**Collaborative welding robot arm**

**Who needs it**
- A rental firm that hires laser welding stations to small metal shops. Units move every few weeks, get knocked, and are set up by people new to robots.

**What it is**
- A table-mounted, six-axis collaborative arm carrying a wobble laser welding head. We plan 1,000 a year.

**Work**
- Payload 5 kg at the tool flange, head included.
- Working radius 886.5 mm, from the shoulder axis to the last joint's axis.
- Every joint turns at least 150° each way and reaches 120°/s.
- Repeatability ±0.1 mm.
- The laser spot swings at least 4 mm across the seam. Filler wire can be fed along the seam.

**Hard use**
- Arm and head together under 30 kg, so that two people can lift them.
- IP54, with grinding dust and weld spatter around.
- A failed joint is exchanged on site with hand tools, without opening its gear.
- The operator renews the optics' spatter shield without tools or refocusing.

**Safety**
- If power fails at rest, the loaded tool face sinks less than 20 mm, then holds.
- The arm notices contact with a person and stops, with forces to ISO/TS 15066. Welding itself takes place in an interlocked cell.

**It must fit**
- Table: four M8 and two 6 mm dowels on a 146 mm circle.
- Tool face: ISO 9409-1-50-4-M6, so that other tools fit.
- Existing control box: 48 V, 9 A continuous, and CAN, through a six-pin M23 plug. Typical consumption 200 W.
- Laser cabinet: QBH fibre plug, 6 mm hoses for water at 3 bar and argon at 0.2 bar.

**Who makes it**
- A robot builder with its own machining, grinding and assembly. Regular suppliers cover castings, forgings, extrusions, sheet metal, weldments, mouldings, composites, printed parts, heat treatment, coatings, electronics, optics and drive components.

**Design reasoning**

**What the shoulder has to hold**

The worst pose is the arm stretched out level. The tool face then lies beyond the 886.5 mm radius: 408 + 376 mm of links, plus √(102.5² + 94²) = 139 mm of wrist, makes 923 mm. The payload asks 5 × 9.81 × 0.923 = 45 N m of J2. With estimated link masses, the arm adds 9.81 × (2.0 × 0.20 + 4.7 × 0.41 + 1.3 × 0.60 + 1.4 × (0.78 + 0.78 + 0.89) + 0.5 × 0.92) = 69 N m. J2 must hold about 114 N m. What lies beyond J3, with 408 mm less lever, asks about 47 N m of that joint. J4 sees about 9 N m.

**Two joint sizes, three of each**

One joint size throughout would be simplest to stock. But a large module weighs about 3.3 kg more than a small one. Three at the wrist would raise J2's load by 79 N m to 193 N m, and the total mass to nearly 36 kg. Six different sizes would save a little mass, but give the rental firm six spares to carry. I take two sizes of one T-shaped module: the output leaves at the front, and the neighbour bolts to a side branch.

**Gear and motor**

The wires should run inside, where nothing snags, so everything in the joint is hollow. A planetary gear with a bore this wide would be longer and have more play. I use hat-type strain wave sets, size 25 and 14. Their flexspline is held and the circular spline drives, which gives 121:1 and 101:1.

- Large: the motor's 1.45 N m × 121 = 175 N m before losses. The joint is rated 125 N m, under the gear's 140 average, and held to a 207 peak, under its 217.
- Small: 0.25 × 101 = 25 N m before losses. The joint is rated 14 and held to 34, against the gear's 14 and 36.
- Speed: at 3,100 rpm the joints could turn at 154 and 184°/s. They are set to 150 and 180.

A crossed roller bearing carries each output. The motor shaft runs in two ball bearings. Snap rings fix the front one against gear thrust, and a wave washer loads the rear one.

**A brake that a 1.5 W coil can release**

A plain friction brake of this size needs a coil that overcomes its full spring force, about 250 N. Instead, a small spring lifts a pin between the spokes of a star on the motor shaft, and a small solenoid holds it clear. A rigid star would shock the gear, so disc springs pinch it between two bronze linings. It slips at 250 N × 2 × 0.25 × 19 mm = 2.4 N m, or 290 N m at the joint. At a friction of 0.2 to 0.3 that is 230 to 345 N m: twice the static load, yet under the gear's momentary 395. The small star slips at 33 to 50 N m, under 70.

The price is play. With six spokes, as on the small star, the large one could turn 60° before it catches, which is 0.5° at J2 and 8 mm at the tool face. J3 would give way by another 4.5 mm and J4 by 1.5, so the sum would be about 14 mm, before any slip of the clutches. At the lowest friction, and with none in the gear, J2's clutch would slip another 8 × 114 / (230 − 114) = 8 mm before it had caught the fall. J3's, under 47 N m, would add 1.2 mm, and J4's 0.6. That would make nearly 24 mm, where 20 are allowed. The large star therefore has eight spokes, for (8 + 4.5 + 8 + 1.2) × 6/8 + 1.5 + 0.6 = 18 mm, though its pin has a narrower gap to catch.

**Joints that come apart from outside**

Bolts from inside would mean emptying a joint to exchange it. I use a bayonet. Twelve captive-washer M5 screws stand in the neighbour's seat, and the output flange passes over their heads and turns 10°. A spanner tightens them through a 5 mm gap. At about 6 kN each they hold 12 × 6,000 × 0.15 × 0.0495 = 535 N m by friction. Six would hold 267, less than the brake's 345. The small joints have ten M3. A radial screw in a close notch clocks and locks each bayonet, and a rubber band closes the gap.

**Housings, base and links**

At 3,000 a year of each size, housings and caps are die cast in A380. The housing's gear, stator and rear-plate bores step down from the front, so they can be fine bored in one cut. Ribs replace solid metal behind the branch seat.

The upper link could be one long casting. A turned 6061-T6 tube, 86 mm outside and 74 inside, with a bonded and pinned collar at each end, needs no core. At its 5 mm mouth, less the pin holes, 345 N m gives 345,000 / 22,800 = 15 MPa. The forearm tube, 74 mm outside, has a 2.8 mm mouth and sees about 35 MPa on the same moment. Tripled by the notch at the pin holes, 35 MPa makes 105, against 6061-T6's yield of about 240. The drive's 207 N m peak makes 63 there, under the fatigue strength of about 95.

The elbow turns through a right angle between a large and a small seat. A die's steel cores could not be drawn from that bend, so it is gravity die cast in A356 over a sand core, with 4.5 mm walls. The base is gravity die cast too.

**Four wires instead of ninety**

With the drives in the control box, J1 would have to pass phases, encoders and brake leads for all six joints, since its own motor turns with the shoulder: 6 × 15 = 90 wires. A drive board in each joint leaves 48 V, ground and a CAN pair, running from board to board. They pass a fixed-bore tube, 14 mm inside in the large joints and 6.2 in the small. Each link that crosses a joint is held on both sides of it, so the twist stays off the plugs. The shortest has 105 mm free: 175° / 0.105 m = 1,670° a metre. I choose fine-stranded wire in a loose twist.

**The welding head**

Swinging the arm itself is far too slow for wobble, so a 300 Hz galvanometer tilts one mirror. About 1° each way moves the spot 5 mm across the seam. In a straight head the same handle and optics would stand in one line, 331 mm from the handle's end to the tip. Turning the beam at the mirror puts the tip 275 mm below the tool face and leads the bundle back out of the way.

The handle is an extruded profile, since beam bore, water, gas and lead ways all run its length. The body is milled from 6061-T6. The protective window sits in a side drawer with a detent, below the focus lens, so renewing it leaves the focus alone. The tip is copper, forked 5 mm wide along the seam, and a bracket holds the filler wire guide. Fibre, hoses and control lead hang in a separate sleeve, fast to the head only.

**Building and exchanging**

Each module is built on the bench: motor, brake, gear with the wave generator last, output flange with tube, encoders, board. Then the arm grows upward from the base. To exchange a joint, open its cap and its neighbour's, unplug and untie the bus, roll back the band, take out the lock screw, loosen the coupling screws and turn the bayonet. A spare brings its own length of bus, since the plugs on the tube side are fitted only after the wires have passed. J6 is exchanged together with its tool flange. At the upper link, eight screws a collar come out instead. The gear stays closed.

**Check against the brief**

- Payload 5 kg: to be tested. With its centre 120 mm out from the tool face, J2 holds about 120 N m of its rated 125, and J4 about 13 of 14. That is too close on estimated link masses, so the parts must be weighed and both sums redone before release. The output bearings' tilting capacity must still be confirmed.
- Radius 886.5 mm: met (408 + 376 + 102.5).
- Travel and speed: met at each joint, ±175° against 150, and 150°/s or more against 120. The controller is set to bar the poses in which links or head would touch.
- Repeatability: to be tested; I expect ±0.05 mm.
- Spot swing: met, 5 mm against 4. Filler wire: to be tested. The bracket is there, but the guide that leads the wire to the tip comes with the feeder.
- Mass: met on the estimate, 24 + 1.8 = 25.8 kg, under 30.
- IP54: to be tested. The foam gaskets and greased band lips are the likely leaks.
- Joint exchange with hand tools: met for J2 to J6. Missed at J1, whose wires are soldered to the base socket, so that exchange needs a soldering iron. Before release, J1's bus must end in a plug pair inside the base instead; its room, and how a hand reaches it, have to be worked out, and the model doesn't have it yet.
- Shield without tools: met. The drawer pulls out by its tongue, past a sprung detent.
- Knocks in transport and set-up by newcomers: to be tested, with arm and head as packed for hire.
- Sinking: to be tested; I expect 18 mm at the lowest friction. There is about 11 mm of play, if each pin catches the first gap, and over 7 mm of clutch slip on top. Whether a pin rises fast enough for that gap must still be worked out. The test is to be made at that friction before release, with the payload's centre 120 mm out, since that takes up most of the margin: 5 × 9.81 × 0.12 = 6 N m more at most at each joint brings the slip to 6 × 120 / 110 + 3.4 × 53 / 177 + 1.5 × 15 / 18 = 8.8 mm, and the whole to nearly 20.
- Contact stop: sensed from motor current, without torque sensors; forces to be tested.
- Table (four M8 and two 6 mm dowels on 146 mm), tool face (four M6 on 50 mm, pilots of 63 and 31.5 mm), control box (six-pin M23, 25 A for the 9 A) and laser connections (QBH, three 6 mm hoses): met.
- Consumption: about 200 W estimated; to be tested.

Weak spots that stay open: there are no hard stops, so only the controller protects the wires from overtwisting. Each joint needs a stop just past ±175° before release. The wires' twisting life is untested; the 105 mm link must first be cycled through its full travel. Brake slip varies by half from lowest to highest with friction, so each clutch is shimmed at a torque test.

design.py (build123d, millimetres) builds the pieces and their assembly, and ends with product, the parts list, where each made piece names the folder of its shop programs. Its other words: bodies: what moves as one, the first standing still; joins: how the copies of a body hold; joints: a tree, each at 0 in the pose drawn; holds_by: the pair that keeps a setting, or hand, or load; couples: gears, screws, belts and cables; followers: pushed along until they touch; springs: their two ends; cables: drawn only; order: each copy with the way it comes from, and how far; show: about six seconds of the product at work; stands: false if it is held, hung or bolted down; mounted: what a wall, door or bench holds; edge: stands at a table's edge; yearly: how many are made in a year; spec: the ratings, loads, sizes and flows of such a product; drives: what moves each axis; tools: tool points with their payload; unit: two parts of one bought reducer or screw; harnesses: wires and cables with their ends, holds and runs, cut to length. Part 1 of 4:

FILE: design.py
"""Six-axis collaborative arm, 5 kg payload, 886.5 mm working radius, with a wobble laser welding head."""

import math
from functools import cache

from build123d import *


# ---------------------------------------------------------------- axes
SHOULDER_HEIGHT = 122
UPPER_ARM = 408
FOREARM = 376
FOREARM_BACK = 121.5
TOOL_FACE = 94
TRAVEL = 175  # each way from the upright pose
POSE = {"J1": -13, "J2": -23.5, "J3": 129, "J4": 21, "J5": 103, "J6": 29}

# ---------------------------------------------------------------- fits and threads
SLIP = 0.02  # off a pilot's radius
FINE = 0.01  # the same where it centres an encoder or the beam
GEAR_FIT = 0.003  # the same at the five gauged and paired pilots between wave generator and circular spline: 0.015 in all, where the gear allows 0.02
COUPLING_PLAY = 0.05  # off the radius of a coupling's lip
GLUE = 0.04  # bond line
PRESS, TAIL_PRESS = 0.005, 0.002  # on the radius of a shaft in a ball bearing (k5); no outer ring is pressed
TAIL_SEAT = 0.005  # on the radius of the tail bearing's bore (H7)
GRIND = 0.1  # stock a side
LEAD = 0.3  # lead-in chamfer
EDGE_BREAK = 0.4  # chamfer on cut edges that a hand meets
DRAFT = 2
PITCH = {2: 0.4, 2.5: 0.45, 3: 0.5, 4: 0.7, 5: 0.8, 6: 1, 8: 1.25}
TAP_DRILL = {2: 1.6, 2.5: 2.05, 3: 2.5, 4: 3.3, 5: 4.2, 6: 5, 8: 6.8}
CLEAR = {2: 2.4, 2.5: 2.9, 3: 3.4, 4: 4.5, 5: 5.5, 6: 6.6, 8: 9}
COUNTERBORE = {2: 4.3, 3: 6, 4: 7.6, 5: 9.5, 8: 14.5}
COUNTERSINK = 2.24  # ISO 10642 head, in thread diameters
CAP_HEAD = {2: (3.8, 1.5), 2.5: (4.5, 2), 3: (5.5, 2.5), 4: (7, 3), 5: (8.5, 4), 6: (10, 5), 8: (13, 6)}  # ISO 4762: across, key
HEX_HEAD = {3: (5.5, 2), 5: (8, 3.5)}  # ISO 4017: across flats, high
HEX_WASHER = {3: (6, 0.5), 5: (9, 1)}  # ISO 10673, small series: across, thick
DOWEL, DOWEL_H8 = 6, 0.01  # all dowels are h8, so much under size
TIGHT, EASY = -0.03, 0.01  # on a reamed hole in which a dowel is pressed, or slides (H7)
SQUEEZED, GROOVE = 0.8, 1.5  # depth and width of an O-ring's groove, in cords

# ---------------------------------------------------------------- joint modules
# A module's z runs from its output face to its cap, and its side branch points along x.
RIM_SLANT = 15
RELIEF = 1  # depth of the arched panel at the barrel's front
BEAD_AT, BEAD_R, BEAD_HEIGHT = 4.5, 1.5, 0.9  # the bead across a large barrel's panels, behind its front edge
WALL_DRAFT = 1.25
CAP_FOAM, CAP_FOAM_FITTED, CAP_WASHER = 3, 2.2, (3.2, 6, 0.5)
CAP_LAP, CAP_BEAD, CAP_SCREW_SINK, GATE_FLAT = 2, 5, 3.5, 0.2
BAYONET = 10  # degrees from keyhole to seat
BAND_GAP, BAND_STRETCH, BAND_LIP = 0.9, 1.021, (0.9, 0.35, 1.1)  # lip: root, tip and height
SNAP_GROOVE, SNAP_PLAY = 1.1, 0.15
LOCK_PLAY = 0.04  # across a lock screw's notch
SEAL_WIDTH, GEAR_PILOT, CLIP_PLAY, CLIP_LAND = 4, 3, 0.1, 1.2
WAVE_WASHER, SPIGOT = 1, 2
STAR_LIFT, STAR, NUT, NUT_PITCH = 5, 1.5, 4, 1
LINING, PRESSURE_RING, SHIM, CLUTCH_KEY = 0.5, 0.8, 0.3, 3
PIN_HEAD_HEIGHT, PIN_NECK, PIN_STROKE, SPRING_COILS, SPRING_FITTED = 2, 1.5, 2.3, 3, 2.5
SOLENOID, SOLENOID_DROP, SOLENOID_EARS, SOLENOID_POLE, PLUNGER, ARMATURE = (10, 11, 14), 8.5, 8, 4, 2.5, 4
MAGNET, READER, READER_HOLES, READER_GAP = 1.5, (10, 18, 3), (7.5, 6.5), 0.5
LOWER_SPACER, ENCODER_PLATE, UPPER_SPACER, BOARD = 14, 2, 10, 1.6
HUB_HEIGHT, HUB_SCREW_HEIGHT, TAIL_FLANGE = 5.9, 4.1, (0.75, 0.8)  # the tail bearing's flange: wide, thick
TUBE_FLANGE, TUBE_STEP, TUBE_FLAT = 3, 0.25, (0.3, 3)  # flat: deep, long
BRIDGE_WIRE, BRIDGE_HOLE, BRIDGE_HEIGHT, BRIDGE_FOOT, BRIDGE_BEND, BRIDGE_ANGLE = 1.2, 1.5, 5, 2.4, 2, 45
TIE_BAR, TIE_SLOT = 3, (9, 2.4)
POST_ANGLE, STANDOFF_ANGLE, SPACER_ANGLE = 45, 60, 90
LEAD_ANGLE = {"motor": 270, "motor encoder": 240, "output encoder": 38, "brake": 140}
SOCKET_INSET, LEAD_NOTCH = 10.5, 3.5


class Module:
    """The sizes of one joint module."""


def module(**sizes):
    """A module from its sizes, with the stations along its axis that follow from them."""
    s = Module()
    vars(s).update(sizes)
    s.branch_end = s.seat + s.recess
    s.nose = s.front - 2
    s.spline_back = s.flange + s.spline
    s.outer_front = s.spline_back + 1
    s.brim_front = s.outer_front + s.bearing_width
    s.brim_back = s.brim_front + s.brim
    s.shoulder = s.brim_back + s.front_plate
    s.cam_back = s.spline_back + 1
    s.front_bearing_at = s.shoulder - 1.5 - s.front_bearing[2]
    s.front_bearing_back = s.front_bearing_at + s.front_bearing[2]
    s.clip_groove = s.clip[0] + CLIP_PLAY
    s.seal_at = s.front_bearing_at - s.clip_groove - CLIP_LAND - SEAL_WIDTH
    s.tube_seat = s.flange - s.nose_seal[2] - 0.5
    s.stator_at = s.shoulder + 1.5
    s.stator_back = s.stator_at + s.stator_length
    s.rotor_at = s.stator_at + (s.stator_length - s.rotor_length) / 2
    s.sleeve_end = s.stator_back + 0.5 + SPIGOT
    s.rear_bearing_at = s.sleeve_end + WAVE_WASHER
    s.back = s.rear_bearing_at + s.rear_bearing[2]
    s.tail_r = s.rear_bearing[0] / 2
    s.star_at = s.back + STAR_LIFT
    s.pressure_at = s.star_at - LINING - PRESSURE_RING
    s.clutch_at = s.pressure_at - s.clutch[4]
    s.shaft_end = s.star_at + STAR + NUT
    s.plate_at = s.back + LOWER_SPACER
    s.plate_top = s.plate_at + ENCODER_PLATE
    s.plate_r = s.pin_r + 4.5
    s.tail_top = s.plate_top + TAIL_FLANGE[1]
    s.hub_at = s.plate_top + READER[2] + READER_GAP
    s.board_at = s.plate_top + UPPER_SPACER
    s.tube_end = s.board_at + BOARD + 1
    return s


LARGE = module(
    name="Large", centre=78, seat=62.5, recess=4, barrel_r=60.5, branch_r=58, blend=4, front=14, nose_r=57.5, barb=0.6, arch=32, rim=127,
    cap_top=162, cap_round=7, cap_wall=2.5, ring_at=10.5, standoff_r=50, standoff=50, cap_screw=12, board_r=54, spacer_r=45,
    lip_r=56, lip=5.5, neck_r=42, coupling=(12, 49.5, 5, 14), keyhole=9.8,  # screws: count, radius, thread, length
    lock=("ISO4026", 3, 6), lock_height=1.7,
    rib=2.6, rib_rings=(16, 36), boss=8.5, window=(22, 33), pocket_round=2,
    flange=12, spline=10, spline_r=42.5, flex_r=31.2, race_r=45, bearing_width=20, brim=3, gear_r=55,  # size 25 hat-type gear
    output_screws=(16, 38.5, 4, 25), gear_screws=(12, 51, 4, 35), cam_screws=(6, 16.2, 3, 12), rear_screws=(4, 50.5, 3, 16), cam_web=6,
    front_plate=5, hub_r=28, front_bearing=(35, 47, 7), rear_bearing=(25, 37, 7), tail_bearing=(17, 23, 4), abutment=18.7, clip=(1.5, 2.3, 0.6),  # clip: thick, wide, sunk
    seal=(40, 50), nose_seal=(25, 32, 4), spline_ring=(67, 1), brim_ring=(93, 1),
    pin=(5, 10, 12), spring=(0.4, 7, 6.5), spring_sink=0.5, spoke=4, spokes=8,  # pin: shank, head, length; spring: wire, outside, free length
    stator_r=42.5, stator_length=39, rotor_r=26.5, rotor_bore=15, rotor_length=28, shaft_bore=10, lead_r=38,
    clutch=(30.5, 46.5, 0.6, 2, 1.75), clutch_free=2.1, lining=(30, 46), shim=(30, 42),  # springs: bore, outside, thickness, count, fitted height
    web=4.5, wall_r=55.5, sleeve_r=46.8, spigot_r=40.5, rear_plate_r=55.5, pin_r=34, magnet_r=(19, 23), motor_socket_r=43.5, motor_socket_x=0,
    tube_r=8.5, tube_bore=7, tube_flange_r=22.5, tube_screw_r=19, bus_y=6.5, bus_in=19, bus_out=32, bridge=(25, 2.6),  # bridge: span, off the axis
    bus_power=(32, 6.5, 0), phases="UVW",  # x of the outer socket, y of both, and how the inner one and the motor's are turned
    power_pins={"+48V": 2, "GND": 1},  # pin 1 of an XT30 is its minus
    ratio=121, rated=125, peak=207, speed=150,
)
SMALL = module(
    name="Small", centre=60, seat=42.5, recess=4.5, barrel_r=38.5, branch_r=37, blend=3, front=13.5, nose_r=36.2, barb=0.4, arch=22, rim=93,
    cap_top=117, cap_round=3, cap_wall=2, ring_at=9.5, standoff_r=30.5, standoff=40, cap_screw=10, board_r=34, spacer_r=28,
    lip_r=35, lip=5.5, neck_r=24.8, coupling=(10, 30.5, 3, 12), keyhole=6.8,
    lock=("ISO4762", 2, 4), lock_height=2.3,
    rib=2, rib_rings=(10, 21.5), boss=6.5, window=(15, 19), pocket_round=1.3,
    flange=10, spline=6, spline_r=25, flex_r=17.7, race_r=26.8, bearing_width=14, brim=2.5, gear_r=35,  # size 14 hat-type gear
    output_screws=(8, 22, 3, 20), gear_screws=(8, 32, 3, 25), cam_screws=(4, 9, 2, 8), rear_screws=(4, 31.5, 3, 12), cam_web=4,
    front_plate=3.5, hub_r=16, front_bearing=(20, 27, 4), rear_bearing=(15, 24, 5), tail_bearing=(10, 15, 4), abutment=10.7, clip=(1, 1.75, 0.4),
    seal=(22, 28), nose_seal=(14, 20, 3), spline_ring=(38, 0.6), brim_ring=(56, 1),
    pin=(3, 8, 10), spring=(0.3, 4.6, 6), spring_sink=0, spoke=2.2, spokes=6,
    stator_r=25, stator_length=22, rotor_r=14.5, rotor_bore=9, rotor_length=16, shaft_bore=5.5, lead_r=23,
    clutch=(17.3, 27.7, 0.4, 1, 0.7), clutch_free=1, lining=(17, 28), shim=(17, 24),
    web=3.5, wall_r=34.6, sleeve_r=28.2, spigot_r=23.5, rear_plate_r=34.7, pin_r=21, magnet_r=(12, 15), motor_socket_r=25.7, motor_socket_x=1,
    tube_r=5, tube_bore=3.1, tube_flange_r=15.8, tube_screw_r=12.5, bus_y=4.2, bus_in=12.5, bus_out=17, bridge=(19, 2),
    bus_power=(14.8, 6.5, 180), phases="WVU", power_pins={"+48V": 1, "GND": 2},
    ratio=101, rated=14, peak=34, speed=180,
)
CAP_GROOVE, CAP_GROOVE_PITCH, CAP_GROOVE_DEPTH, CAP_FIELD_R, CAP_BADGE = 2, 4.5, 0.6, 52, (64, 22)  # large cap
CAP_STRIP, CAP_STEP = 49, 1.5  # small cap: raised strip between two lowered sides

# ---------------------------------------------------------------- base
BASE_R, BASE_FLANGE, BASE_COLUMN_R, BASE_BORE_R = 86, 20, 58.5, 41.5
BASE_SEAT = SHOULDER_HEIGHT - LARGE.centre
BASE_BOLT_R, BASE_BOLT_SEAT = 73, 10
BASE_COVER_R, BASE_COVER, BASE_COVER_SINK, BASE_COVER_SCREW_R = 54, 1.5, 5, 49
BASE_COVER_SEAT = 2 * BASE_COVER_R + 1
SOCKET_BLOCK, SOCKET_BLOCK_TOP, SOCKET_HEIGHT, SOCKET_BORE, SOCKET_FLANGE, SOCKET_HOLES = 40, 40, 22, 22, (32, 3), 25
PLUG_LENGTH, SOCKET_INSIDE, SOCKET_BLOCK_ROUND = 62, 14, 1
TIE_PIN, TIE_PIN_AT = (4, 24), (-48, 4)

# ---------------------------------------------------------------- links
UPPER_TUBE_R, UPPER_TUBE_BORE, UPPER_TUBE_SEAT = 43, 37, 38
COLLAR_HEIGHT, COLLAR_NECK_R, COLLAR_SCREW_SEAT = 27, 46.5, 8
COLLAR_SPIGOT, COLLAR_BORE_R = 30, 33
UPPER_TUBE = UPPER_ARM - 2 * (LARGE.seat + COLLAR_HEIGHT)
LINK_PIN, UPPER_PIN, FORE_PIN = 4, 10, 6  # diameter and lengths; flush and painted over
ELBOW_SEAT, ELBOW_WALL, ELBOW_CLOCK = 65.5, 4.5, 72
ELBOW_DROP = FOREARM_BACK - LARGE.centre
# Sections fanned round the inside of the bend: angle, nearest and farthest radius, half width.
ELBOW_ROWS = [(0, 11.5, 128.5, 58.5), (15, 11.4, 125, 56.5), (30, 11.2, 116.5, 52), (45, 11, 105, 46), (60, 10.8, 95, 41), (75, 10.6, 87.3, 38), (90, 10.5, 84.5, 37)]
ELBOW_FLANGES = ((42.5, 14), (25, 10))  # bore radius and thickness at the large and the small end
FORE_TUBE_R, FORE_TUBE_BORE, FORE_TUBE_SEAT = 37, 33.5, 34.2
FITTING_SPIGOT, FITTING_BORE_R = 25, 20
FORE_TUBE = FOREARM - ELBOW_SEAT - SMALL.seat - 2 * SMALL.ring_at

# ---------------------------------------------------------------- tool flange; its face is ISO 9409-1-50-4-M6
TOOL_DEPTH = TOOL_FACE - SMALL.centre
TOOL_RING, TOOL_RING_BORE_R, TOOL_RELIEF = 6, 23, 1
TOOL_PILOT_R, TOOL_PILOT, TOOL_RECESS_R, TOOL_BOLT_R = 31.5, 6, 15.75, 25
TOOL_ROOM_R, TOOL_LEDGE, TOOL_WELL_R, TOOL_WELL = 26.5, 21, 20, 3
TOOL_BOARD_R, TOOL_BOARD_SCREW_R = 26, 22.8
PIN_POCKET, PIN_POCKET_AT = 10, (20.8, -4)  # in the ledge, under the pins of the board's power socket
TOOL_SOCKET_DEPTH, TOOL_SOCKET_FLAT, TOOL_SOCKET_SPOT, TOOL_SOCKET_THREAD, TOOL_SOCKET_INSIDE = 16, 36.2, 14, 8, 9

# ---------------------------------------------------------------- laser head; z = 0 is the tool face, x runs along the ribbed plate
DISC_R, DISC, DISC_SPIGOT, DISC_SCREW_X = 36.5, 9, 4, 25
HEAD_WIDTH, HEAD_TOP, HEAD_BOTTOM, HEAD_ROUND = 64, -27, -137, 5
PLATE, HEAD, COVER, COVER_WALL, COVER_ROUND = 20, 34, 14, 2, 1.5
FLUTE_PITCH, FLUTE, FLUTE_DEPTH, FLUTES = 6, 3, 0.5, 19
PLATE_SCREWS = [(0, -31.5), (-23, -126), (23, -126)]
PLATE_DOWELS = [(-9, -36), (9, -92)]
COVER_SCREW_INSET = 5
BEAM_X, BEAM_Y, MIRROR_Z = -13, PLATE / 2 + HEAD / 2, -87
HANDLE_RISE, HANDLE_ROOT, HANDLE_ROOT_WIDTH = 25, 54, 44
ROOT_ROUNDED = {-1: 25, 1: 10}  # length of the rounded corners along the root's lower and upper edge
HANDLE, HANDLE_SECTION, HANDLE_ROUND, HANDLE_SEAM, HANDLE_TRIM_AT = 89, (38, 32), 8, (75, 0.5), 28  # seam: degrees round the lower corners, radius
HANDLE_CORED, HANDLE_BORE, RECEIVER_THREAD = 18, 18.5, (20, 10)  # as extruded, reamed, and the M20 x 1 of a QBH receiver
PASSAGE, PASSAGE_AT, HANDLE_SCREW_AT, PORT_RING = 4.2, (13, 10), 14.5, (5.5, 1)  # water, gas and lead ways
BEAM_BORE, LENS, LENS_THICK, WINDOW, WINDOW_THICK = 16, 20, 4, 18, 2
RETAINER, RETAINER_PILOT, LENS_RING = 4, 5, (18, 1)
GALVO, GALVO_SPAN, GALVO_LEAD_AT, MIRROR_SIZE, MIRROR_SLOT = 15, (25, 48), 44, (1.5, 28, 14), 6  # along the shaft from the mirror's middle; it shows the beam 15 x 14
LUG_SPAN, LUG_WALL, LUG_EAR, LUG_ROUND, LUG_SLIT, LUG_PLAY = (30.5, 38.5), 2, 8, 2.5, 1, 0.4  # the galvanometer's clamp
LID, LID_LAP, LID_START, LID_WIDTH, LID_GROMMET, LID_SCREWS, LID_DOWELS = 2.5, 2, 8, 35, 4, [(34, 13.5), (21, -13.5)], [(21, 13.5), (12, -13.5)]
WATER_TURN, WATER_ASIDE, PLUG, PLUG_DEPTH = 24, 11.5, 5, 6.2
HEAD_PASSAGE, LEAD_POCKET, LEAD_POCKET_DEPTH = 5.2, (8, 22), 8
GAS_AT, GAS_RISER, GAS_WAY, RISER_RING, GAS_RING = (-7.5, 13), (4, 40), 2.5, (4, 1), (2.5, 1)
BLOCK, BLOCK_ROUND, BLOCK_HEIGHT, BLOCK_SCREW_AT, BLOCK_SCREW_SINK = 34, 2.5, 32, 13, 3.2
THUMB_DROP, PURGE_DROP, PIP_DROP, PIP = 9, 24.5, 17, 2
BLOCK_DOWEL, BLOCK_DOWEL_AT, BLOCK_DOWEL_IN = 3, (7.5, 13), 4
CELL_R, CELL, CELL_TRAVEL, LENS_LIFT = 11.1, 13, 0.6, 2
SPRING_PLUNGER, PLUNGER_PIN, PLUNGER_OUT = (4, 9), 1.8, 0.75  # drawn at half its stroke
DRAWER, DRAWER_SLOT, DRAWER_PLAY, DRAWER_GRIP, DETENT = 21, 5, 0.1, (10, 8), 0.5  # grip: wide, long
WINDOW_SEAL, SEAL_SPRING = (15, 18, 2), 0.15  # bore, outside, fitted height; its lip stands so much higher when free
RAMP_ANGLE, RAMP, BORE_RAMP, RAMP_WIDTH = 30, 0.7, 0.3, 16  # lead-ins on every edge that a seal's lip passes
FLOOR, NOZZLE_SEAT, SEAT_ROUND = 4, 9, 3
SCALLOP, SCALLOP_X, SCALLOP_DEPTH = 5, 7.5, 3.2
COLLAR_R, COLLAR, COLLAR_THREAD, FOCUS_NUT_R, FOCUS_NUT = 9, 20, 16, 9.5, 6
NOZZLE_R, NOZZLE, NOZZLE_NECK, NOZZLE_NECK_R = 6, 49, 11, 5.3
NOZZLE_THREAD, NOZZLE_STUD, COLLAR_TAPPED = 2 * NOZZLE_R, FOCUS_NUT + 8, 11
TIP, TIP_END_R, TIP_FORK, THREAD_RELIEF = 18, 4, (5, 7), (2, 0.8)  # fork: wide, deep
# Tube and tip pass a scan 5 wide from a fibre of up to 0.09 numerical aperture.
NOZZLE_BORE, TIP_BORE, TIP_FUNNEL, TIP_THREAD, TIP_STUD = 9, 6.5, (8.2, 6), 10, 8  # funnel: mouth, deep
LENS_SEAT, WINDOW_SEAT, WINDOW_BORE, CELL_SEAT = LENS + 0.1, WINDOW + 0.1, WINDOW - 4, 2 * (CELL_R + CELL_TRAVEL)
LENS_SINK = RETAINER + SQUEEZED * LENS_RING[1]
WINDOW_LEDGE = DRAWER_SLOT - WINDOW_THICK - WINDOW_SEAL[2]
LUG_DEPTH, HOSE_THREAD, GAS_CHANNEL = (HEAD + GALVO) / 2 + LUG_WALL, (5, 6), (3, 2)
BRACKET, BRACKET_REACH, BRACKET_WIDTH, GUIDE_BLOCK, GUIDE_RISE = 5, 50, 14, 26, 2.5

DOWN = (Align.CENTER, Align.CENTER, Align.MAX)
UP = (Align.CENTER, Align.CENTER, Align.MIN)
FLIP = Rot(180, 0, 0)


# ================================================================ features
def tan(degrees):
    return math.tan(math.radians(degrees))


def polar(r, degrees):
    return r * math.cos(math.radians(degrees)), r * math.sin(math.radians(degrees))


def circle(count, r, z=0, start=None):
    """Places on a pitch circle; the first lies half a step from x unless start is given."""
    start = 180 / count if start is None else start
    return [Rot(0, 0, start + 360 * k / count) * Pos(r, 0, z) for k in range(count)]


def flipped(places):
    return [place * FLIP for place in places]


def on(frame, places):
    return [frame * place for place in places]


def corners(x, y, z=0):
    return [Pos(i * x, j * y, z) for i in (-1, 1) for j in (-1, 1)]


def half_section(points):
    """Section of a round piece from (r, z) corners; a third number chamfers the corner, or rounds it if negative."""
    with BuildSketch(Plane.XZ) as sketch:
        Polygon(*[p[:2] for p in points], align=None)
        for r, z, size in (p for p in points if len(p) == 3):
            corner = sketch.vertices().sort_by_distance((r, z, 0))[0]
            if size > 0:
                chamfer(corner, size)
            else:
                fillet(corner, -size)
    return sketch.sketch


def ring_section(inner, outer, z0, z1, edge=0):
    return half_section([(r, z, edge) if edge else (r, z) for r, z in ((inner, z0), (outer, z0), (outer, z1), (inner, z1))])


def drill(places, d, depth):
    """Holes into the part in hand, against each place's z."""
    with Locations(*places):
        Cylinder(d / 2, depth, align=DOWN, mode=Mode.SUBTRACT)


def tap(places, d, depth):
    """Blind threads, with the tap drill two pitches deeper."""
    drill(places, d, depth)
    drill(places, TAP_DRILL[d], depth + 2 * PITCH[d])


def counterbore(places, d, sink, depth):
    drill(places, COUNTERBORE[d], sink)
    drill(places, CLEAR[d], depth)


def countersink(places, d, depth):
    r = COUNTERSINK * d / 2
    with Locations(*places):
        Cone(d / 2, r, r - d / 2, align=DOWN, mode=Mode.SUBTRACT)
    drill(places, CLEAR[d], depth)


def break_mouths(places, d):
    with Locations(*places):
        Cone(d / 2, d / 2 + EDGE_BREAK, EDGE_BREAK, align=DOWN, mode=Mode.SUBTRACT)


def dowel_holes(places, d, depth):
    """Blind and reamed, with the drill a little deeper."""
    drill(places, d, depth)
    drill(places, round(d) - 0.1, depth + 0.6)


def ring_groove(place, ring):
    """An O-ring's groove in a face, against the place's z."""
    bore, cord = ring
    r, half = (bore + cord) / 2, GROOVE * cord / 2
    revolve(place * ring_section(r - half, r + half, -SQUEEZED * cord, 0), Axis(place), mode=Mode.SUBTRACT)


def ring_pocket(ring):
    """Diameter and depth of the counterbore for an O-ring round a port."""
    return ring[0] + 2 * ring[1] + 0.1, SQUEEZED * ring[1]


def bedded(place, ring):
    return place * Pos(0, 0, -SQUEEZED * ring[1] / 2)


# ================================================================ the bayonet coupling
# Its frame lies on the seat, with z toward the flange that carries the keyholes and x toward the lock screw.
def branch(s):
    return Plane((s.seat, 0, s.centre), x_dir=(0, 0, 1), z_dir=(1, 0, 0)).location


def coupling_screws(s, z=0):
    return circle(*s.coupling[:2], z)


def coupling_depth(s):
    _, _, d, length = s.coupling
    return length - HEX_WASHER[d][1] - s.lip + 1.8


def lock_place(s, out=0):
    return Pos(s.branch_r + out, 0, s.lock_height) * Rot(0, 90, 0)


def cut_recess(s, frame):
    """The pilot recess of a coupling seat, and the thread of its radial lock screw."""
    revolve(frame * half_section([(0, 0), (s.lip_r, 0), (s.lip_r, s.recess - LEAD), (s.lip_r + 2 * LEAD, s.recess + LEAD), (0, s.recess + LEAD)]), Axis(frame), mode=Mode.SUBTRACT)
    drill([frame * lock_place(s, 1)], s.lock[1], 4)


def lock_notch(s):
    """Outline and depth of the notch by which the lock screw clocks and locks a coupling."""
    _, d, length = s.lock
    with BuildSketch() as notch:
        with Locations((s.branch_r, 0)):
            SlotOverall(2 * length + 1.8, d + LOCK_PLAY)  # the headless large screw seats on the notch's end
    return notch.sketch, s.lock_height + d / 2 + 0.3


def cut_keyholes(s):
    count, r, d, _ = s.coupling
    with BuildSketch() as keyholes:
        with PolarLocations(0, count, 180 / count):
            SlotArc(Edge.make_circle(r, start_angle=0, end_angle=BAYONET), CLEAR[d])
        with PolarLocations(r, count, 180 / count + BAYONET):
            Circle(s.keyhole / 2)
    extrude(keyholes.sketch, s.lip, mode=Mode.SUBTRACT)
    extrude(*lock_notch(s), mode=Mode.SUBTRACT)


# ================================================================ housing and cap
def rim_plane(s, lift=0):
    return Plane(Pos(0, 0, s.rim + lift) * Rot(0, -RIM_SLANT, 0))


def rim_oval(s, r, lift=0):
    """A circle of radius r, seen along the axis, on the slanted rim."""
    with BuildSketch(rim_plane(s, lift)) as oval:
        Ellipse(r / math.cos(math.radians(RIM_SLANT)), r)
    return oval.sketch


@cache
def housing_skin(s):
    """Barrel and side branch, blended, with the arched panel on both flanks."""
    with BuildPart() as panel:
        with BuildSketch(Plane.XZ):
            with BuildLine():
                arch = ThreePointArc((-s.barrel_r - 2, s.front + 2), (-0.1 * s.barrel_r, s.front + s.arch), (0.92 * s.barrel_r, s.front - 1))
                Polyline(arch @ 1, (-s.barrel_r - 2, s.front - 1), arch @ 0)
            make_face()
        extrude(amount=s.barrel_r + 2, both=True)
        Cylinder(s.barrel_r - RELIEF, s.rim, rotation=(0, 0, 180), align=UP, mode=Mode.SUBTRACT)
    with BuildPart() as skin:
        Cylinder(s.barrel_r, s.cap_top, rotation=(0, 0, 180), align=UP)
        with Locations(branch(s) * Pos(0, 0, s.recess)):
            Cylinder(s.branch_r, s.branch_end, align=DOWN)
        fillet(skin.edges().filter_by(GeomType.BSPLINE), s.blend)
        split(bisect_by=Plane.XY.offset(s.front))
        split(bisect_by=rim_plane(s), keep=Keep.BOTTOM)
        add(panel.part, mode=Mode.SUBTRACT)
        if s is LARGE:
            with Locations((0, 0, s.front + BEAD_AT)):
                Torus(s.barrel_r - RELIEF + BEAD_HEIGHT - BEAD_R, BEAD_R, rotation=(0, 0, 180))
    return skin.part


@cache
def housing_room(s):
    """The cast room behind the web: round the motor sleeve, between the screw ribs, and up to the rim."""
    floor = s.shoulder + s.web
    count, _, d, _ = s.gear_screws
    with BuildPart() as room:
        revolve(half_section([(0, s.sleeve_end), (s.sleeve_r - (s.sleeve_end - floor) * tan(DRAFT), s.sleeve_end), (s.sleeve_r, floor, -1.5), (s.wall_r, floor, -1.5),
                              (s.wall_r + (s.cap_top - floor) * tan(WALL_DRAFT), s.cap_top), (0, s.cap_top)]), Axis.Z)
        posts = [POST_ANGLE + 90 * k for k in range(4)]
        bosses = [a for a in (360 * (k + 0.5) / count for k in range(count)) if a not in posts]
        for angles, top, thread in ((bosses, s.shoulder + 3.5 * d, d), (posts, s.sleeve_end, s.rear_screws[2])):
            with BuildSketch(Plane.XY.offset(floor - 1)):
                with Locations(*[Rot(0, 0, a) * Pos((s.sleeve_r + s.wall_r) / 2, 0) for a in angles]):
                    Rectangle(s.wall_r - s.sleeve_r + 8, thread + 3 + 2 * (top - floor) * tan(DRAFT))
            extrude(amount=top - floor + 1, taper=DRAFT, mode=Mode.SUBTRACT)
    return room.part


@cache
def branch_pockets(s):
    """The pockets between the ribs of the branch face, down to the barrel, and the wire window through it."""
    count, outer, floor = s.coupling[0], s.lip_r - 1, s.gear_r + s.web
    mouth = Plane(branch(s) * Pos(0, 0, 1) * FLIP)
    with BuildPart() as pockets:
        for r0, r1 in ((s.rib_rings[0] + s.rib, s.rib_rings[1]), (s.rib_rings[1] + s.rib, outer)):
            with BuildSketch(mouth) as cells:
                with Locations(Rot(0, 0, 180 / count)):
                    Circle(r1)
                    Circle(r0, mode=Mode.SUBTRACT)
                ribs = circle(count, outer / 2 + 1)
                with Locations(*(ribs if r1 == outer else ribs[1:-1])):  # none across the window
                    Rectangle(outer, s.rib, mode=Mode.SUBTRACT)
                with PolarLocations(s.coupling[1] + 5, count, 180 / count):
                    SlotCenterToCenter(10, s.boss, mode=Mode.SUBTRACT)
                flank = math.hypot(s.coupling[1], s.boss / 2)
                fillet([v for v in cells.vertices() if abs(math.hypot(v.X, v.Y) - flank) > 0.01], s.pocket_round)
            extrude(amount=s.seat + 2 - math.sqrt(floor**2 - r1**2), taper=WALL_DRAFT)
        with Locations(mouth):
            Cone(s.rib_rings[0], s.rib_rings[0] - 1, 12, align=UP)
        Cylinder(floor, s.cap_top, rotation=(0, 0, 180), align=UP, mode=Mode.SUBTRACT)
        width, reach = s.window
        with BuildSketch(mouth):
            with Locations(((reach - width / 3) / 2, 0)):
                RectangleRounded(reach + width / 3, width, 3)
        extrude(amount=s.seat + 4 - s.wall_r, taper=DRAFT)
    return pockets.part


def housing(s):
    count, r, d, length = s.gear_screws
    with BuildPart() as part:
        add(housing_skin(s))
        revolve(half_section([(0, s.nose), (s.nose_r, s.nose), (s.nose_r, s.front - SNAP_GROOVE), (s.nose_r - s.barb, s.front - SNAP_GROOVE), (s.nose_r - s.barb, s.front), (0, s.front)]), Axis.Z)
        add(housing_room(s), mode=Mode.SUBTRACT)
        revolve(half_section([(0, s.nose), (s.gear_r + LEAD, s.nose), (s.gear_r, s.nose + LEAD), (s.gear_r, s.shoulder), (s.stator_r + LEAD, s.shoulder), (s.stator_r, s.shoulder + LEAD),
                              (s.stator_r, s.stator_back), (s.spigot_r, s.stator_back), (s.spigot_r, s.sleeve_end), (0, s.sleeve_end)]), Axis.Z, mode=Mode.SUBTRACT)
        cut_recess(s, branch(s))
        seats = on(branch(s), coupling_screws(s))
        metal = [s.seat - math.sqrt(s.gear_r**2 - place.position.Y**2) for place in seats]
        through = coupling_depth(s) + 4  # beside the barrel's crest the threads run right through
        drill([place for place, thick in zip(seats, metal) if thick < through], s.coupling[2], through - 1)
        tap([place for place, thick in zip(seats, metal) if thick >= through], s.coupling[2], coupling_depth(s))
        tap(flipped(circle(count, r, s.shoulder)), d, s.outer_front + length - s.shoulder + 1.2)
        count, r, d, length = s.rear_screws
        tap(circle(count, r, s.sleeve_end, POST_ANGLE), d, length - (s.back - s.sleeve_end) + 1.2)
        add(branch_pockets(s), mode=Mode.SUBTRACT)
    return part.part


def make_large_housing():
    return housing(LARGE)


def make_small_housing():
    return housing(SMALL)


def standoffs(s, z):
    return circle(3, s.standoff_r, z, STANDOFF_ANGLE)


def cap_dome(s, wall):
    """Section of the cap's crown and skirt, drawn on past the rim, wall inside the outer face."""
    foot, top, r = s.rim - s.barrel_r / 2, s.cap_top - wall, s.barrel_r + 0.9 - wall
    return half_section([(0, foot), (r, foot), (r - (top - foot) * tan(1.5), top, -max(s.cap_round - wall, 1.5)), (0, top)])


def cut_cap_sides(z):
    """Lowers the small cap's crown on both sides of its raised strip."""
    with BuildSketch(Plane.YZ) as sides:
        Polygon((CAP_STRIP / 2 - 1, z + 1), (CAP_STRIP / 2 + CAP_STEP, z - CAP_STEP), (CAP_STRIP, z - CAP_STEP), (CAP_STRIP, z + 1), align=None)
        mirror(about=Plane.YZ)
    extrude(sides.sketch, CAP_STRIP, both=True, mode=Mode.SUBTRACT)


@cache
def cap_skin(s):
    bead = s.barrel_r + 1.7
    with BuildPart() as skin:
        revolve(cap_dome(s, 0), Axis.Z)
        split(bisect_by=rim_plane(s))
        loft([rim_oval(s, bead, -CAP_LAP), rim_oval(s, bead - 0.1, CAP_BEAD - CAP_LAP), rim_oval(s, bead - 2.5, CAP_BEAD)], ruled=True)
        split(bisect_by=Plane.XZ.offset(GATE_FLAT - bead))  # where the gate is ground off
        if s is SMALL:
            cut_cap_sides(s.cap_top)
        else:
            with BuildSketch(Plane.XY.offset(s.cap_top)) as grooves:
                with Locations(Rot(0, 0, 45)), GridLocations(CAP_GROOVE_PITCH, 0, 23, 1):
                    Rectangle(CAP_GROOVE, 2 * s.barrel_r)
                Circle(CAP_FIELD_R, mode=Mode.INTERSECT)
                SlotOverall(*CAP_BADGE, mode=Mode.SUBTRACT)
            extrude(grooves.sketch, -CAP_GROOVE_DEPTH, mode=Mode.SUBTRACT)
        with Locations(*standoffs(s, s.cap_top)):
            Cone(CAP_WASHER[1] / 2 + 0.15, CAP_WASHER[1] / 2 + 0.5, CAP_SCREW_SINK, align=DOWN, mode=Mode.SUBTRACT)
            Cone(CLEAR[3] / 2, CLEAR[3] / 2 + 0.4, s.cap_top - s.back - s.standoff, align=DOWN, mode=Mode.SUBTRACT)
    return skin.part


@cache
def cap_room(s):
    with BuildPart() as room:
        revolve(cap_dome(s, s.cap_wall), Axis.Z)
        if s is SMALL:
            cut_cap_sides(s.cap_top - s.cap_wall + 0.2)
        with BuildSketch(Plane.XY.offset(s.back + s.standoff)):
            with PolarLocations(s.standoff_r + 6, 3, STANDOFF_ANGLE):
                SlotCenterToCenter(12, 9)
        extrude(amount=s.cap_top - s.back - s.standoff, taper=-4, mode=Mode.SUBTRACT)
        split(bisect_by=rim_plane(s))
        loft([rim_oval(s, s.barrel_r + 0.45, -CAP_LAP - 1), rim_oval(s, s.barrel_r + 0.2, CAP_FOAM_FITTED)], ruled=True)
    return room.part


def cap(s):
    with BuildPart() as part:
        add(cap_skin(s))
        add(cap_room(s), mode=Mode.SUBTRACT)
    return part.part


def make_large_cap():
    return cap(LARGE)


def make_small_cap():
    return cap(SMALL)


def cap_gasket(s):
    stretch = 1 / math.cos(math.radians(RIM_SLANT))
    with BuildPart() as part:
        with BuildSketch():
            for r, mode in ((s.barrel_r - 0.2, Mode.ADD), (s.barrel_r - 0.2 - CAP_FOAM, Mode.SUBTRACT)):
                Ellipse(r * stretch, r, mode=mode)
        extrude(amount=CAP_FOAM)
    return part.part


def make_large_cap_gasket():
    return cap_gasket(LARGE)


def make_small_cap_gasket():
    return cap_gasket(SMALL)


def turned(profile):
    with BuildPart() as part:
        revolve(profile, Axis.Z)
    return part.part


def gap_ring_section(s):
    """Its barb snaps into the groove of the housing's nose."""
    outer, bore, barb, catch = s.barrel_r - RELIEF + 0.1, s.nose_r + SNAP_PLAY, s.nose_r - s.barb, s.front - SNAP_GROOVE + SNAP_PLAY
    return half_section([(bore, s.ring_at), (outer, s.ring_at), (outer + 0.1, s.front), (barb, s.front, s.barb + 0.1), (barb, catch), (bore, catch)])


def make_large_gap_ring():
    return turned(gap_ring_section(LARGE))


def make_small_gap_ring():
    return turned(gap_ring_section(SMALL))


def band_section(s):
    """Stretched over the coupling; its greased lip wipes the gap ring."""
    inner, outer, back, lip = round(s.lip_r / BAND_STRETCH, 1), s.branch_r + 0.6, s.ring_at - BAND_GAP, s.nose_r + 0.45
    root, tip, height = BAND_LIP
    return half_section([(inner, s.recess), (outer, s.recess, -0.5), (outer, back), (lip + root / 2, back), (lip + tip / 2, back + height), (lip - tip / 2, back + height),
                         (lip - root / 2, back), (inner, back)])


def make_large_band():
    return turned(band_section(LARGE))


def make_small_band():
    return turned(band_section(SMALL))


# ================================================================ output side
def output_flange_section(s):
    """One bore of its collar centres both the circular spline and the output bearing's inner ring."""
    mouth = s.spline_back + GEAR_PILOT
    lip, collar, seal_r, seal_at, hole = s.lip_r - COUPLING_PLAY, s.spline_r + 1.4, s.nose_seal[1] / 2, s.flange - s.nose_seal[2], s.tube_r + 1.5
    return half_section([(s.tube_flange_r, 0, LEAD), (lip, 0, 0.5), (lip, s.lip), (s.neck_r, s.lip), (s.neck_r, s.flange - 1), (collar, s.flange - 1), (collar, mouth, LEAD),
                         (s.spline_r + GEAR_FIT, mouth, LEAD), (s.spline_r + GEAR_FIT, s.flange), (seal_r, s.flange, LEAD), (seal_r, seal_at), (hole, seal_at),
                         (hole, TUBE_FLANGE), (s.tube_flange_r, TUBE_FLANGE)])


def tube_screws(s, z):
    return flipped(circle(4, s.tube_screw_r, z))


def output_flange(s):
    count, r, d, _ = s.output_screws
    with BuildPart() as part:
        revolve(output_flange_section(s), Axis.Z)
        cut_keyholes(s)
        counterbore(flipped(circle(count, r, 0, 0)), d, d + 0.3, s.flange)
        drill(tube_screws(s, TUBE_FLANGE), 2, s.flange - TUBE_FLANGE)
    return part.part


def make_large_output_flange():
    return output_flange(LARGE)


def make_small_output_flange():
    return output_flange(SMALL)


def tube_flange_section(s):
    bore, boss, rim = s.tube_r - TUBE_STEP, s.tube_r + 1.3, s.tube_flange_r - FINE
    return half_section([(bore, 0, LEAD), (rim, 0, LEAD), (rim, TUBE_FLANGE, LEAD), (boss, TUBE_FLANGE), (boss, s.tube_seat, LEAD), (bore, s.tube_seat, 0.1)])


def tube_flange(s):
    with BuildPart() as part:
        revolve(tube_flange_section(s), Axis.Z)
        countersink(tube_screws(s, 0), 2, TUBE_FLANGE)
    return part.part


def make_large_tube_flange():
    return tube_flange(LARGE)


def make_small_tube_flange():
    return tube_flange(SMALL)


def cable_tube_section(s, stock=TAIL_PRESS):
    bore, seat, outer = s.tube_bore, s.tube_r - TUBE_STEP - SLIP, s.tube_r + stock
    return half_section([(bore, 0), (seat, 0, 0.2), (seat, s.tube_seat), (outer, s.tube_seat), (outer, s.tube_end, LEAD), (bore, s.tube_end)])


def cable_tube(s):
    """The flat takes the encoder hub's set screw."""
    deep, long = TUBE_FLAT
    with BuildPart() as part:
        revolve(cable_tube_section(s), Axis.Z)
        with Locations((s.tube_r, 0, s.hub_at + HUB_SCREW_HEIGHT)):
            Box(2 * deep, 2 * s.tube_r, long, mode=Mode.SUBTRACT)
    return part.part


def make_large_cable_tube():
    return cable_tube(LARGE)


def make_small_cable_tube():
    return cable_tube(SMALL)


# ================================================================ motor shaft and its plates
def front_plate_section(s):
    """Its rim centres the wave generator. The bearing's outer ring is a push fit (J6) between lip and snap ring."""
    seat, seal, rim, lip = s.front_bearing[1] / 2, s.seal[1] / 2, s.gear_r - GEAR_FIT, s.front_bearing_at + s.front_bearing[2]
    return half_section([(seal, s.seal_at, LEAD), (s.hub_r, s.seal_at, LEAD), (s.hub_r, s.brim_back), (rim, s.brim_back, LEAD), (rim, s.shoulder, 0.5), (seat - 1.3, s.shoulder),
                         (seat - 1.3, lip), (seat, lip), (seat, s.seal_at + SEAL_WIDTH, LEAD), (seal, s.seal_at + SEAL_WIDTH)])


def bore_groove(s):
    """Root radius, start and end. Two snap rings locate the front bearing, and so the shaft, against the gear's thrust."""
    return s.front_bearing[1] / 2 + s.clip[2], s.front_bearing_at - s.clip_groove, s.front_bearing_at


def shaft_groove(s):
    return s.front_bearing[0] / 2 - s.clip[2], s.front_bearing_back, s.front_bearing_back + s.clip_groove


def front_plate(s):
    count, r, d, _ = s.gear_screws
    with BuildPart() as part:
        revolve(front_plate_section(s), Axis.Z)
        revolve(ring_section(0, *bore_groove(s)), Axis.Z, mode=Mode.SUBTRACT)
        ring_groove(Pos(0, 0, s.brim_back) * FLIP, s.brim_ring)
        drill(circle(count, r, s.shoulder), CLEAR[d], s.front_plate)
    return part.part


def make_large_front_plate():
    return front_plate(LARGE)


def make_small_front_plate():
    return front_plate(SMALL)


def motor_shaft_section(s, stock=0):
    tip, nose, land = s.flange - s.nose_seal[2] + 0.5, s.nose_seal[0] / 2 - GEAR_FIT + stock, s.seal[0] / 2 + stock
    front, rotor, rear = s.front_bearing[0] / 2 + PRESS + stock, s.rotor_bore - GLUE, s.tail_r + PRESS + stock
    return half_section([(s.shaft_bore, tip), (nose, tip, 0.5), (nose, s.cam_back), (land, s.cam_back, LEAD), (land, s.front_bearing_at - 2),
                         (s.abutment, s.front_bearing_at), (front, s.front_bearing_at), (front, s.rotor_at, 0.2), (rotor, s.rotor_at), (rotor, s.rear_bearing_at, 0.1), (rear, s.rear_bearing_at),
                         (rear, s.back), (s.tail_r, s.back + 1), (s.tail_r, s.shaft_end, 0.6), (s.shaft_bore, s.shaft_end)])


def motor_shaft(s):
    count, r, d, length = s.cam_screws
    with BuildPart() as part:
        revolve(motor_shaft_section(s), Axis.Z)
        root, start, end = shaft_groove(s)
        revolve(ring_section(root, s.abutment, start, end), Axis.Z, mode=Mode.SUBTRACT)
        tap(flipped(circle(count, r, s.cam_back)), d, length - s.cam_web + 1)
    return part.part


def make_large_motor_shaft():
    return motor_shaft(LARGE)


def make_small_motor_shaft():
    return motor_shaft(SMALL)


def rear_plate_section(s):
    seat, spigot, front = s.rear_bearing[1] / 2 + 0.01, s.spigot_r - SLIP, s.sleeve_end - SPIGOT
    return half_section([(seat - 2, front), (spigot, front, LEAD), (spigot, s.sleeve_end), (s.rear_plate_r, s.sleeve_end, LEAD), (s.rear_plate_r, s.back, LEAD),
                         (seat, s.back, LEAD), (seat, s.sleeve_end), (seat - 2, s.sleeve_end)])


def brake_place(s, z):
    return Rot(0, 0, LEAD_ANGLE["brake"]) * Pos(s.pin_r, 0, z)


def spacers(s, z):
    return circle(3, s.spacer_r, z, SPACER_ANGLE)


def rear_plate_notches(s):
    """Ways for the bus wires and the motor leads."""
    with BuildSketch() as notches:
        with Locations((s.sleeve_r + 8, 0)):
            RectangleRounded(20, s.window[0] + 2, 3.5)
        with Locations(Rot(0, 0, LEAD_ANGLE["motor"]) * Pos(s.lead_r + 11, 0)):
            RectangleRounded(30, 0.6 * s.window[0], 3.5)
    return notches.sketch


def rear_plate(s):
    count, r, d, _ = s.rear_screws
    thick = s.back - s.sleeve_end
    with BuildPart() as part:
        revolve(rear_plate_section(s), Axis.Z)
        extrude(rear_plate_notches(s), s.back, mode=Mode.SUBTRACT)
        drill(circle(count, r, s.back, POST_ANGLE), CLEAR[d], thick)
        drill(standoffs(s, s.back), 3, thick)
        drill(spacers(s, s.back), 2.5, thick)
        drill([brake_place(s, s.back)], s.pin[0] + 0.1, thick + SPIGOT)
        if s.spring_sink:
            drill([brake_place(s, s.back)], s.spring[1] + 0.4, s.spring_sink)
    return part.part


def make_large_rear_plate():
    return rear_plate(LARGE)


def make_small_rear_plate():
    return rear_plate(SMALL)


# ================================================================ brake and encoders
def star_hub_section(s):
    """Carries shim, disc springs, pressure ring, lower lining and star. The shim is picked at the torque test, and sets the springs' force."""
    bore, foot, sleeve, seat = s.tail_r + 0.05, s.tail_r + 1.4, s.lining[0] / 2 - 0.05, s.clutch_at - SHIM - s.back
    return half_section([(bore, 0, 0.2), (foot, 0), (foot, 0.5), (sleeve + 2, 0.5, 0.2), (sleeve + 2, seat), (sleeve, seat), (sleeve, STAR_LIFT + STAR, 0.2), (bore, STAR_LIFT + STAR)])


KEY_SLOT_FLOOR = STAR_LIFT - LINING - PRESSURE_RING - 0.5


def star_hub(s):
    """Two slots drive the pressure ring."""
    with BuildPart() as part:
        revolve(star_hub_section(s), Axis.Z)
        with Locations((0, 0, KEY_SLOT_FLOOR)):
            Box(CLUTCH_KEY, s.lining[1], STAR_LIFT, align=UP, mode=Mode.SUBTRACT)
    return part.part


def make_large_star_hub():
    return star_hub(LARGE)


def make_small_star_hub():
    return star_hub(SMALL)


def pressure_ring(s):
    """Its two tabs turn it with the hub, so that only the linings slip, and never the springs."""
    bore, outer = s.lining
    with BuildPart() as part:
        with BuildSketch():
            Circle(outer / 2 + 0.5)
            Circle(bore / 2 + 0.1, mode=Mode.SUBTRACT)
            with PolarLocations(s.tail_r + 0.15, 2, 90):
                Rectangle(s.lining[0] / 5, CLUTCH_KEY - 0.3, align=(Align.MIN, Align.CENTER))
        extrude(amount=PRESSURE_RING)
    return part.part


def make_large_pressure_ring():
    return pressure_ring(LARGE)


def make_small_pressure_ring():
    return pressure_ring(SMALL)


def brake_star(s):
    """Without current the pin's head rises between the spokes, which give before the pin does. Disc springs pinch the star between two linings, as a slip clutch."""
    tip, root = s.pin_r - PLUNGER / 2 - 0.5, s.clutch[1] / 2 + 0.5
    with BuildPart() as part:
        with BuildSketch() as star:
            with PolarLocations(tip / 2, s.spokes):
                Rectangle(tip + 2, s.spoke)
            Circle(tip, mode=Mode.INTERSECT)
            Circle(root)
            fillet([v for v in star.vertices() if math.hypot(v.X, v.Y) < root + 0.1], 1)
        extrude(amount=STAR)
        drill([Pos(0, 0, STAR)], s.lining[0] + 0.2, STAR)
    return part.part


def make_large_brake_star():
    return brake_star(LARGE)


def make_small_brake_star():
    return brake_star(SMALL)


def shaft_nut_section(s):
    seat, boss, rim = s.magnet_r[0] - GLUE, s.lining[0] / 2 - 0.05, s.lining[1] / 2
    return half_section([(s.tail_r, 0), (boss, 0), (boss, LINING), (rim, LINING, 0.2), (rim, NUT - MAGNET), (seat, NUT - MAGNET), (seat, NUT, LEAD), (s.tail_r, NUT)])


def spanner_holes(s):
    return circle(2, (s.tail_r + s.magnet_r[0]) / 2, NUT)


def shaft_nut(s):
    """Clamps star hub and rear bearing, backs the upper lining, and carries the motor encoder's ring; two holes take a pin spanner."""
    with BuildPart() as part:
        revolve(shaft_nut_section(s), Axis.Z)
        drill(spanner_holes(s), 2.2, NUT)
    return part.part


def make_large_shaft_nut():
    return shaft_nut(LARGE)


def make_small_shaft_nut():
    return shaft_nut(SMALL)


def brake_pin_section(s, stock=0):
    """The neck under the head is left unground, with a radius at its root."""
    d, head, length = s.pin
    neck = d / 2 + GRIND
    run_out = [] if stock else [(d / 2, -PIN_NECK), (neck, -PIN_NECK)]
    return half_section([(0, -length), (d / 2 + stock, -length, LEAD), *run_out, (neck, 0, -0.3), (head / 2, 0), (head / 2, PIN_HEAD_HEIGHT), (0, PIN_HEAD_HEIGHT)])


def make_large_brake_pin():
    return turned(brake_pin_section(LARGE))


def make_small_brake_pin():
    return turned(brake_pin_section(SMALL))


def brake_spring(s):
    wire, outer, _ = s.spring
    return turned(ring_section(outer / 2 - wire, outer / 2, 0, SPRING_FITTED + s.spring_sink))


def make_large_brake_spring():
    return brake_spring(LARGE)


def make_small_brake_spring():
    return brake_spring(SMALL)

def reader_place(s, which):
    """A reader's foot on the encoder plate: the motor's hangs under it, the output's stands on it."""
    place = Rot(0, 0, LEAD_ANGLE[which]) * Pos(s.magnet_r[0] - 0.5, 0, 0)
    return place * FLIP if which == "motor encoder" else place * Pos(0, 0, ENCODER_PLATE)


def reader_screws(z):
    return [Pos(READER_HOLES[0], side * READER_HOLES[1], z) for side in (-1, 1)]


def solenoid_screws(z):
    return [Pos(0, side * SOLENOID_EARS, z) for side in (-1, 1)]


def encoder_plate_threads(s):
    readers = [place for which in ("motor encoder", "output encoder") for place in on(reader_place(s, which), reader_screws(0))]
    return readers + on(brake_place(s, ENCODER_PLATE), solenoid_screws(0))


def encoder_plate(s):
    with BuildPart() as part:
        with BuildSketch():
            Circle(s.plate_r)
            with PolarLocations(s.spacer_r - 5, 3, SPACER_ANGLE):
                SlotCenterToCenter(10, 9)
            with Locations(brake_place(s, 0) * Pos(2, 0)):
                Rectangle(SOLENOID[0] + 4.6, SOLENOID[1] + 0.4, mode=Mode.SUBTRACT)
            Circle(s.tail_bearing[1] / 2 + TAIL_SEAT, mode=Mode.SUBTRACT)
        extrude(amount=ENCODER_PLATE)
        drill(spacers(s, ENCODER_PLATE), CLEAR[2.5], ENCODER_PLATE)
        drill(encoder_plate_threads(s), 2, ENCODER_PLATE)
    return part.part


def make_large_encoder_plate():
    return encoder_plate(LARGE)


def make_small_encoder_plate():
    return encoder_plate(SMALL)


def encoder_hub_section(s):
    """Its foot stands on the tail bearing's inner ring, and so sets the reader's gap."""
    bore, seat, collar, foot, sole = s.tube_r + TAIL_PRESS + FINE, s.magnet_r[0] - 1.5 * FINE, s.tube_r + 3, s.tube_r + 0.75, s.tail_top - s.hub_at
    return half_section([(bore, sole, 0.2), (foot, sole), (foot, sole + 0.5), (collar, sole + 0.5, LEAD), (collar, 0), (seat, 0, LEAD), (seat, MAGNET), (seat + 2, MAGNET), (seat + 2, MAGNET + 1),
                         (collar, MAGNET + 1), (collar, HUB_HEIGHT, LEAD), (bore, HUB_HEIGHT)])


def hub_screw(s, sunk=0):
    return Pos(s.tube_r + 3 - sunk, 0, HUB_SCREW_HEIGHT) * Rot(0, 90, 0)


def encoder_hub(s):
    with BuildPart() as part:
        revolve(encoder_hub_section(s), Axis.Z)
        drill([hub_screw(s)], 2, 4)
    return part.part


def make_large_encoder_hub():
    return encoder_hub(LARGE)


def make_small_encoder_hub():
    return encoder_hub(SMALL)


# ================================================================ boards
def bridge_place(s, z):
    return Rot(0, 0, BRIDGE_ANGLE) * Pos(s.bridge[1], 0, z) * Rot(0, 0, 90)


def bridge_feet(s, z):
    return on(bridge_place(s, z), circle(2, s.bridge[0] / 2, 0, 0))


def tie_bridge(s):
    """Soldered into the board over the cable tube's mouth; the bus is tied to it, so that the joint's twist stops short of the plugs."""
    half = s.bridge[0] / 2
    with BuildPart() as part:
        with BuildLine(Plane.XZ):
            FilletPolyline((-half, -BRIDGE_FOOT), (-half, BRIDGE_HEIGHT), (half, BRIDGE_HEIGHT), (half, -BRIDGE_FOOT), radius=BRIDGE_BEND)
        with BuildSketch(Plane((-half, 0, -BRIDGE_FOOT))):
            Circle(BRIDGE_WIRE / 2)
        sweep()
    return part.part


def make_large_tie_bridge():
    return tie_bridge(LARGE)


def make_small_tie_bridge():
    return tie_bridge(SMALL)


def drive_board(s):
    with BuildPart() as part:
        with BuildSketch():
            Circle(s.board_r)
            Circle(s.tube_r + 1.5, mode=Mode.SUBTRACT)
            with PolarLocations(s.standoff_r + 4, 3, STANDOFF_ANGLE):
                SlotCenterToCenter(8, 8, mode=Mode.SUBTRACT)
            with Locations((s.board_r, 0)):
                RectangleRounded(2 * (s.board_r - s.sleeve_r), s.window[0] + 2, 2, mode=Mode.SUBTRACT)
            with Locations(*[polar(s.board_r, angle) for angle in LEAD_ANGLE.values()]):
                Circle(LEAD_NOTCH, mode=Mode.SUBTRACT)
            with Locations((s.sleeve_r - TIE_BAR - TIE_SLOT[1] / 2, 0)):  # leaves a bar for the tie of the bus from the branch
                SlotOverall(*TIE_SLOT, rotation=90, mode=Mode.SUBTRACT)
        extrude(amount=BOARD)
        drill(spacers(s, BOARD), 2.7, BOARD)
        drill(bridge_feet(s, BOARD), BRIDGE_HOLE, BOARD)
    return part.part


def make_large_drive_board():
    return drive_board(LARGE)


def make_small_drive_board():
    return drive_board(SMALL)


def board_sockets(s):
    """Reference, place and angle of each socket."""
    leads = {lead: (ref, *polar(s.board_r - SOCKET_INSET, LEAD_ANGLE[lead]), LEAD_ANGLE[lead] + 90) for ref, lead in (("J6", "motor encoder"), ("J7", "output encoder"), ("J8", "brake"))}
    power_x, power_y, turn = s.bus_power
    return {"branch power": ("J1", power_x, -power_y, 90), "tube power": ("J2", -s.bus_in, -power_y, 90 + turn), "branch CAN": ("J3", s.bus_out, s.bus_y, 90),
            "tube CAN": ("J4", -s.bus_in, s.bus_y, 90), "motor": ("J5", s.motor_socket_x, -s.motor_socket_r, turn), **leads}


TOOL_BOARD_SOCKETS = {"power": ("J1", 15.5, -4, 270), "CAN": ("J2", -3.2, -2, 90), "tool": ("J3", 0, 6.5, 180)}
TOOL_LINES = ["GND", "+24V", "DIO0", "DIO1", "DIO2", "DIO3", "AI0", "AI1"]


def tool_board_screws(z):
    return circle(3, TOOL_BOARD_SCREW_R, z, 30)


def make_tool_board():
    with BuildPart() as part:
        Cylinder(TOOL_BOARD_R, BOARD, align=UP)
        drill(tool_board_screws(BOARD), 2.2, BOARD)
    return part.part


# ================================================================ base
SOCKET = Pos(-BASE_R, 0, SOCKET_HEIGHT) * Rot(0, -90, 0)
TIE_POST = Pos(*TIE_PIN_AT, BASE_COVER_SINK)


def socket_screws(z):
    return corners(SOCKET_HOLES / 2, SOCKET_HOLES / 2, z)


def base_bolts(z):
    return circle(4, BASE_BOLT_R, z)


def base_cover_screws(z):
    return flipped(circle(4, BASE_COVER_SCREW_R, z))


@cache
def base_casting(stock=0):
    """Foot, column and socket block with their draft; stock lies on the underside, the top and the socket's face."""
    top, slope = BASE_SEAT + LARGE.recess + stock, tan(DRAFT)
    with BuildPart() as part:
        revolve(half_section([(0, -stock), (BASE_R + stock * slope, -stock), (BASE_R - BASE_FLANGE * slope, BASE_FLANGE, -1.5), (BASE_COLUMN_R + (top - stock - BASE_FLANGE) * slope, BASE_FLANGE, -2),
                              (BASE_COLUMN_R - stock * slope, top), (0, top)]), Axis.Z)
        with BuildSketch(Plane.XY.offset(-stock)):
            with Locations((-BASE_R + 18, 0)):
                RectangleRounded(42 + 2 * stock * slope, SOCKET_BLOCK + 2 * stock * slope, 2.8 + stock * slope)
        block = extrude(amount=SOCKET_BLOCK_TOP + stock, taper=DRAFT, mode=Mode.PRIVATE).solid()
        add(block.fillet(SOCKET_BLOCK_ROUND, block.edges().group_by(Axis.Z)[-1]))
        revolve(half_section([(0, -stock), (BASE_BORE_R + (BASE_SEAT + stock) * slope, -stock), (BASE_BORE_R - (top - BASE_SEAT) * slope, top), (0, top)]), Axis.Z, mode=Mode.SUBTRACT)
    return part.part


def make_base():
    seat = Pos(0, 0, BASE_SEAT)
    with BuildPart() as part:
        add(base_casting())
        split(bisect_by=Plane(SOCKET), keep=Keep.BOTTOM)
        sole, *_, rim = part.faces().filter_by(Plane.XY).sort_by(Axis.Z)
        chamfer({edge for face in (sole, rim, part.faces().sort_by(Axis.X)[0]) for edge in face.outer_wire().edges()}, EDGE_BREAK)
        cut_recess(LARGE, seat)
        tap(on(seat, coupling_screws(LARGE)), LARGE.coupling[2], coupling_depth(LARGE))
        counterbore(base_bolts(BASE_FLANGE), 8, BASE_FLANGE - BASE_BOLT_SEAT, BASE_FLANGE)
        break_mouths(base_bolts(BASE_FLANGE), COUNTERBORE[8])
        drill(circle(2, BASE_BOLT_R, BASE_FLANGE), DOWEL, BASE_FLANGE)
        drill([FLIP], BASE_COVER_SEAT, BASE_COVER_SINK)
        break_mouths([FLIP], BASE_COVER_SEAT)
        tap(base_cover_screws(BASE_COVER_SINK), 3, 7.5)
        drill([SOCKET], SOCKET_BORE, BASE_R - BASE_BORE_R + 3)
        tap(on(SOCKET, socket_screws(0)), 3, 6)
        drill([TIE_POST * FLIP], TIE_PIN[0] + TIGHT, SOCKET_HEIGHT - BASE_COVER_SINK)
    return part.part


def make_base_cover():
    with BuildPart() as part:
        Cylinder(BASE_COVER_R, BASE_COVER, align=UP)
        drill(base_cover_screws(0), CLEAR[3], BASE_COVER)
    return part.part
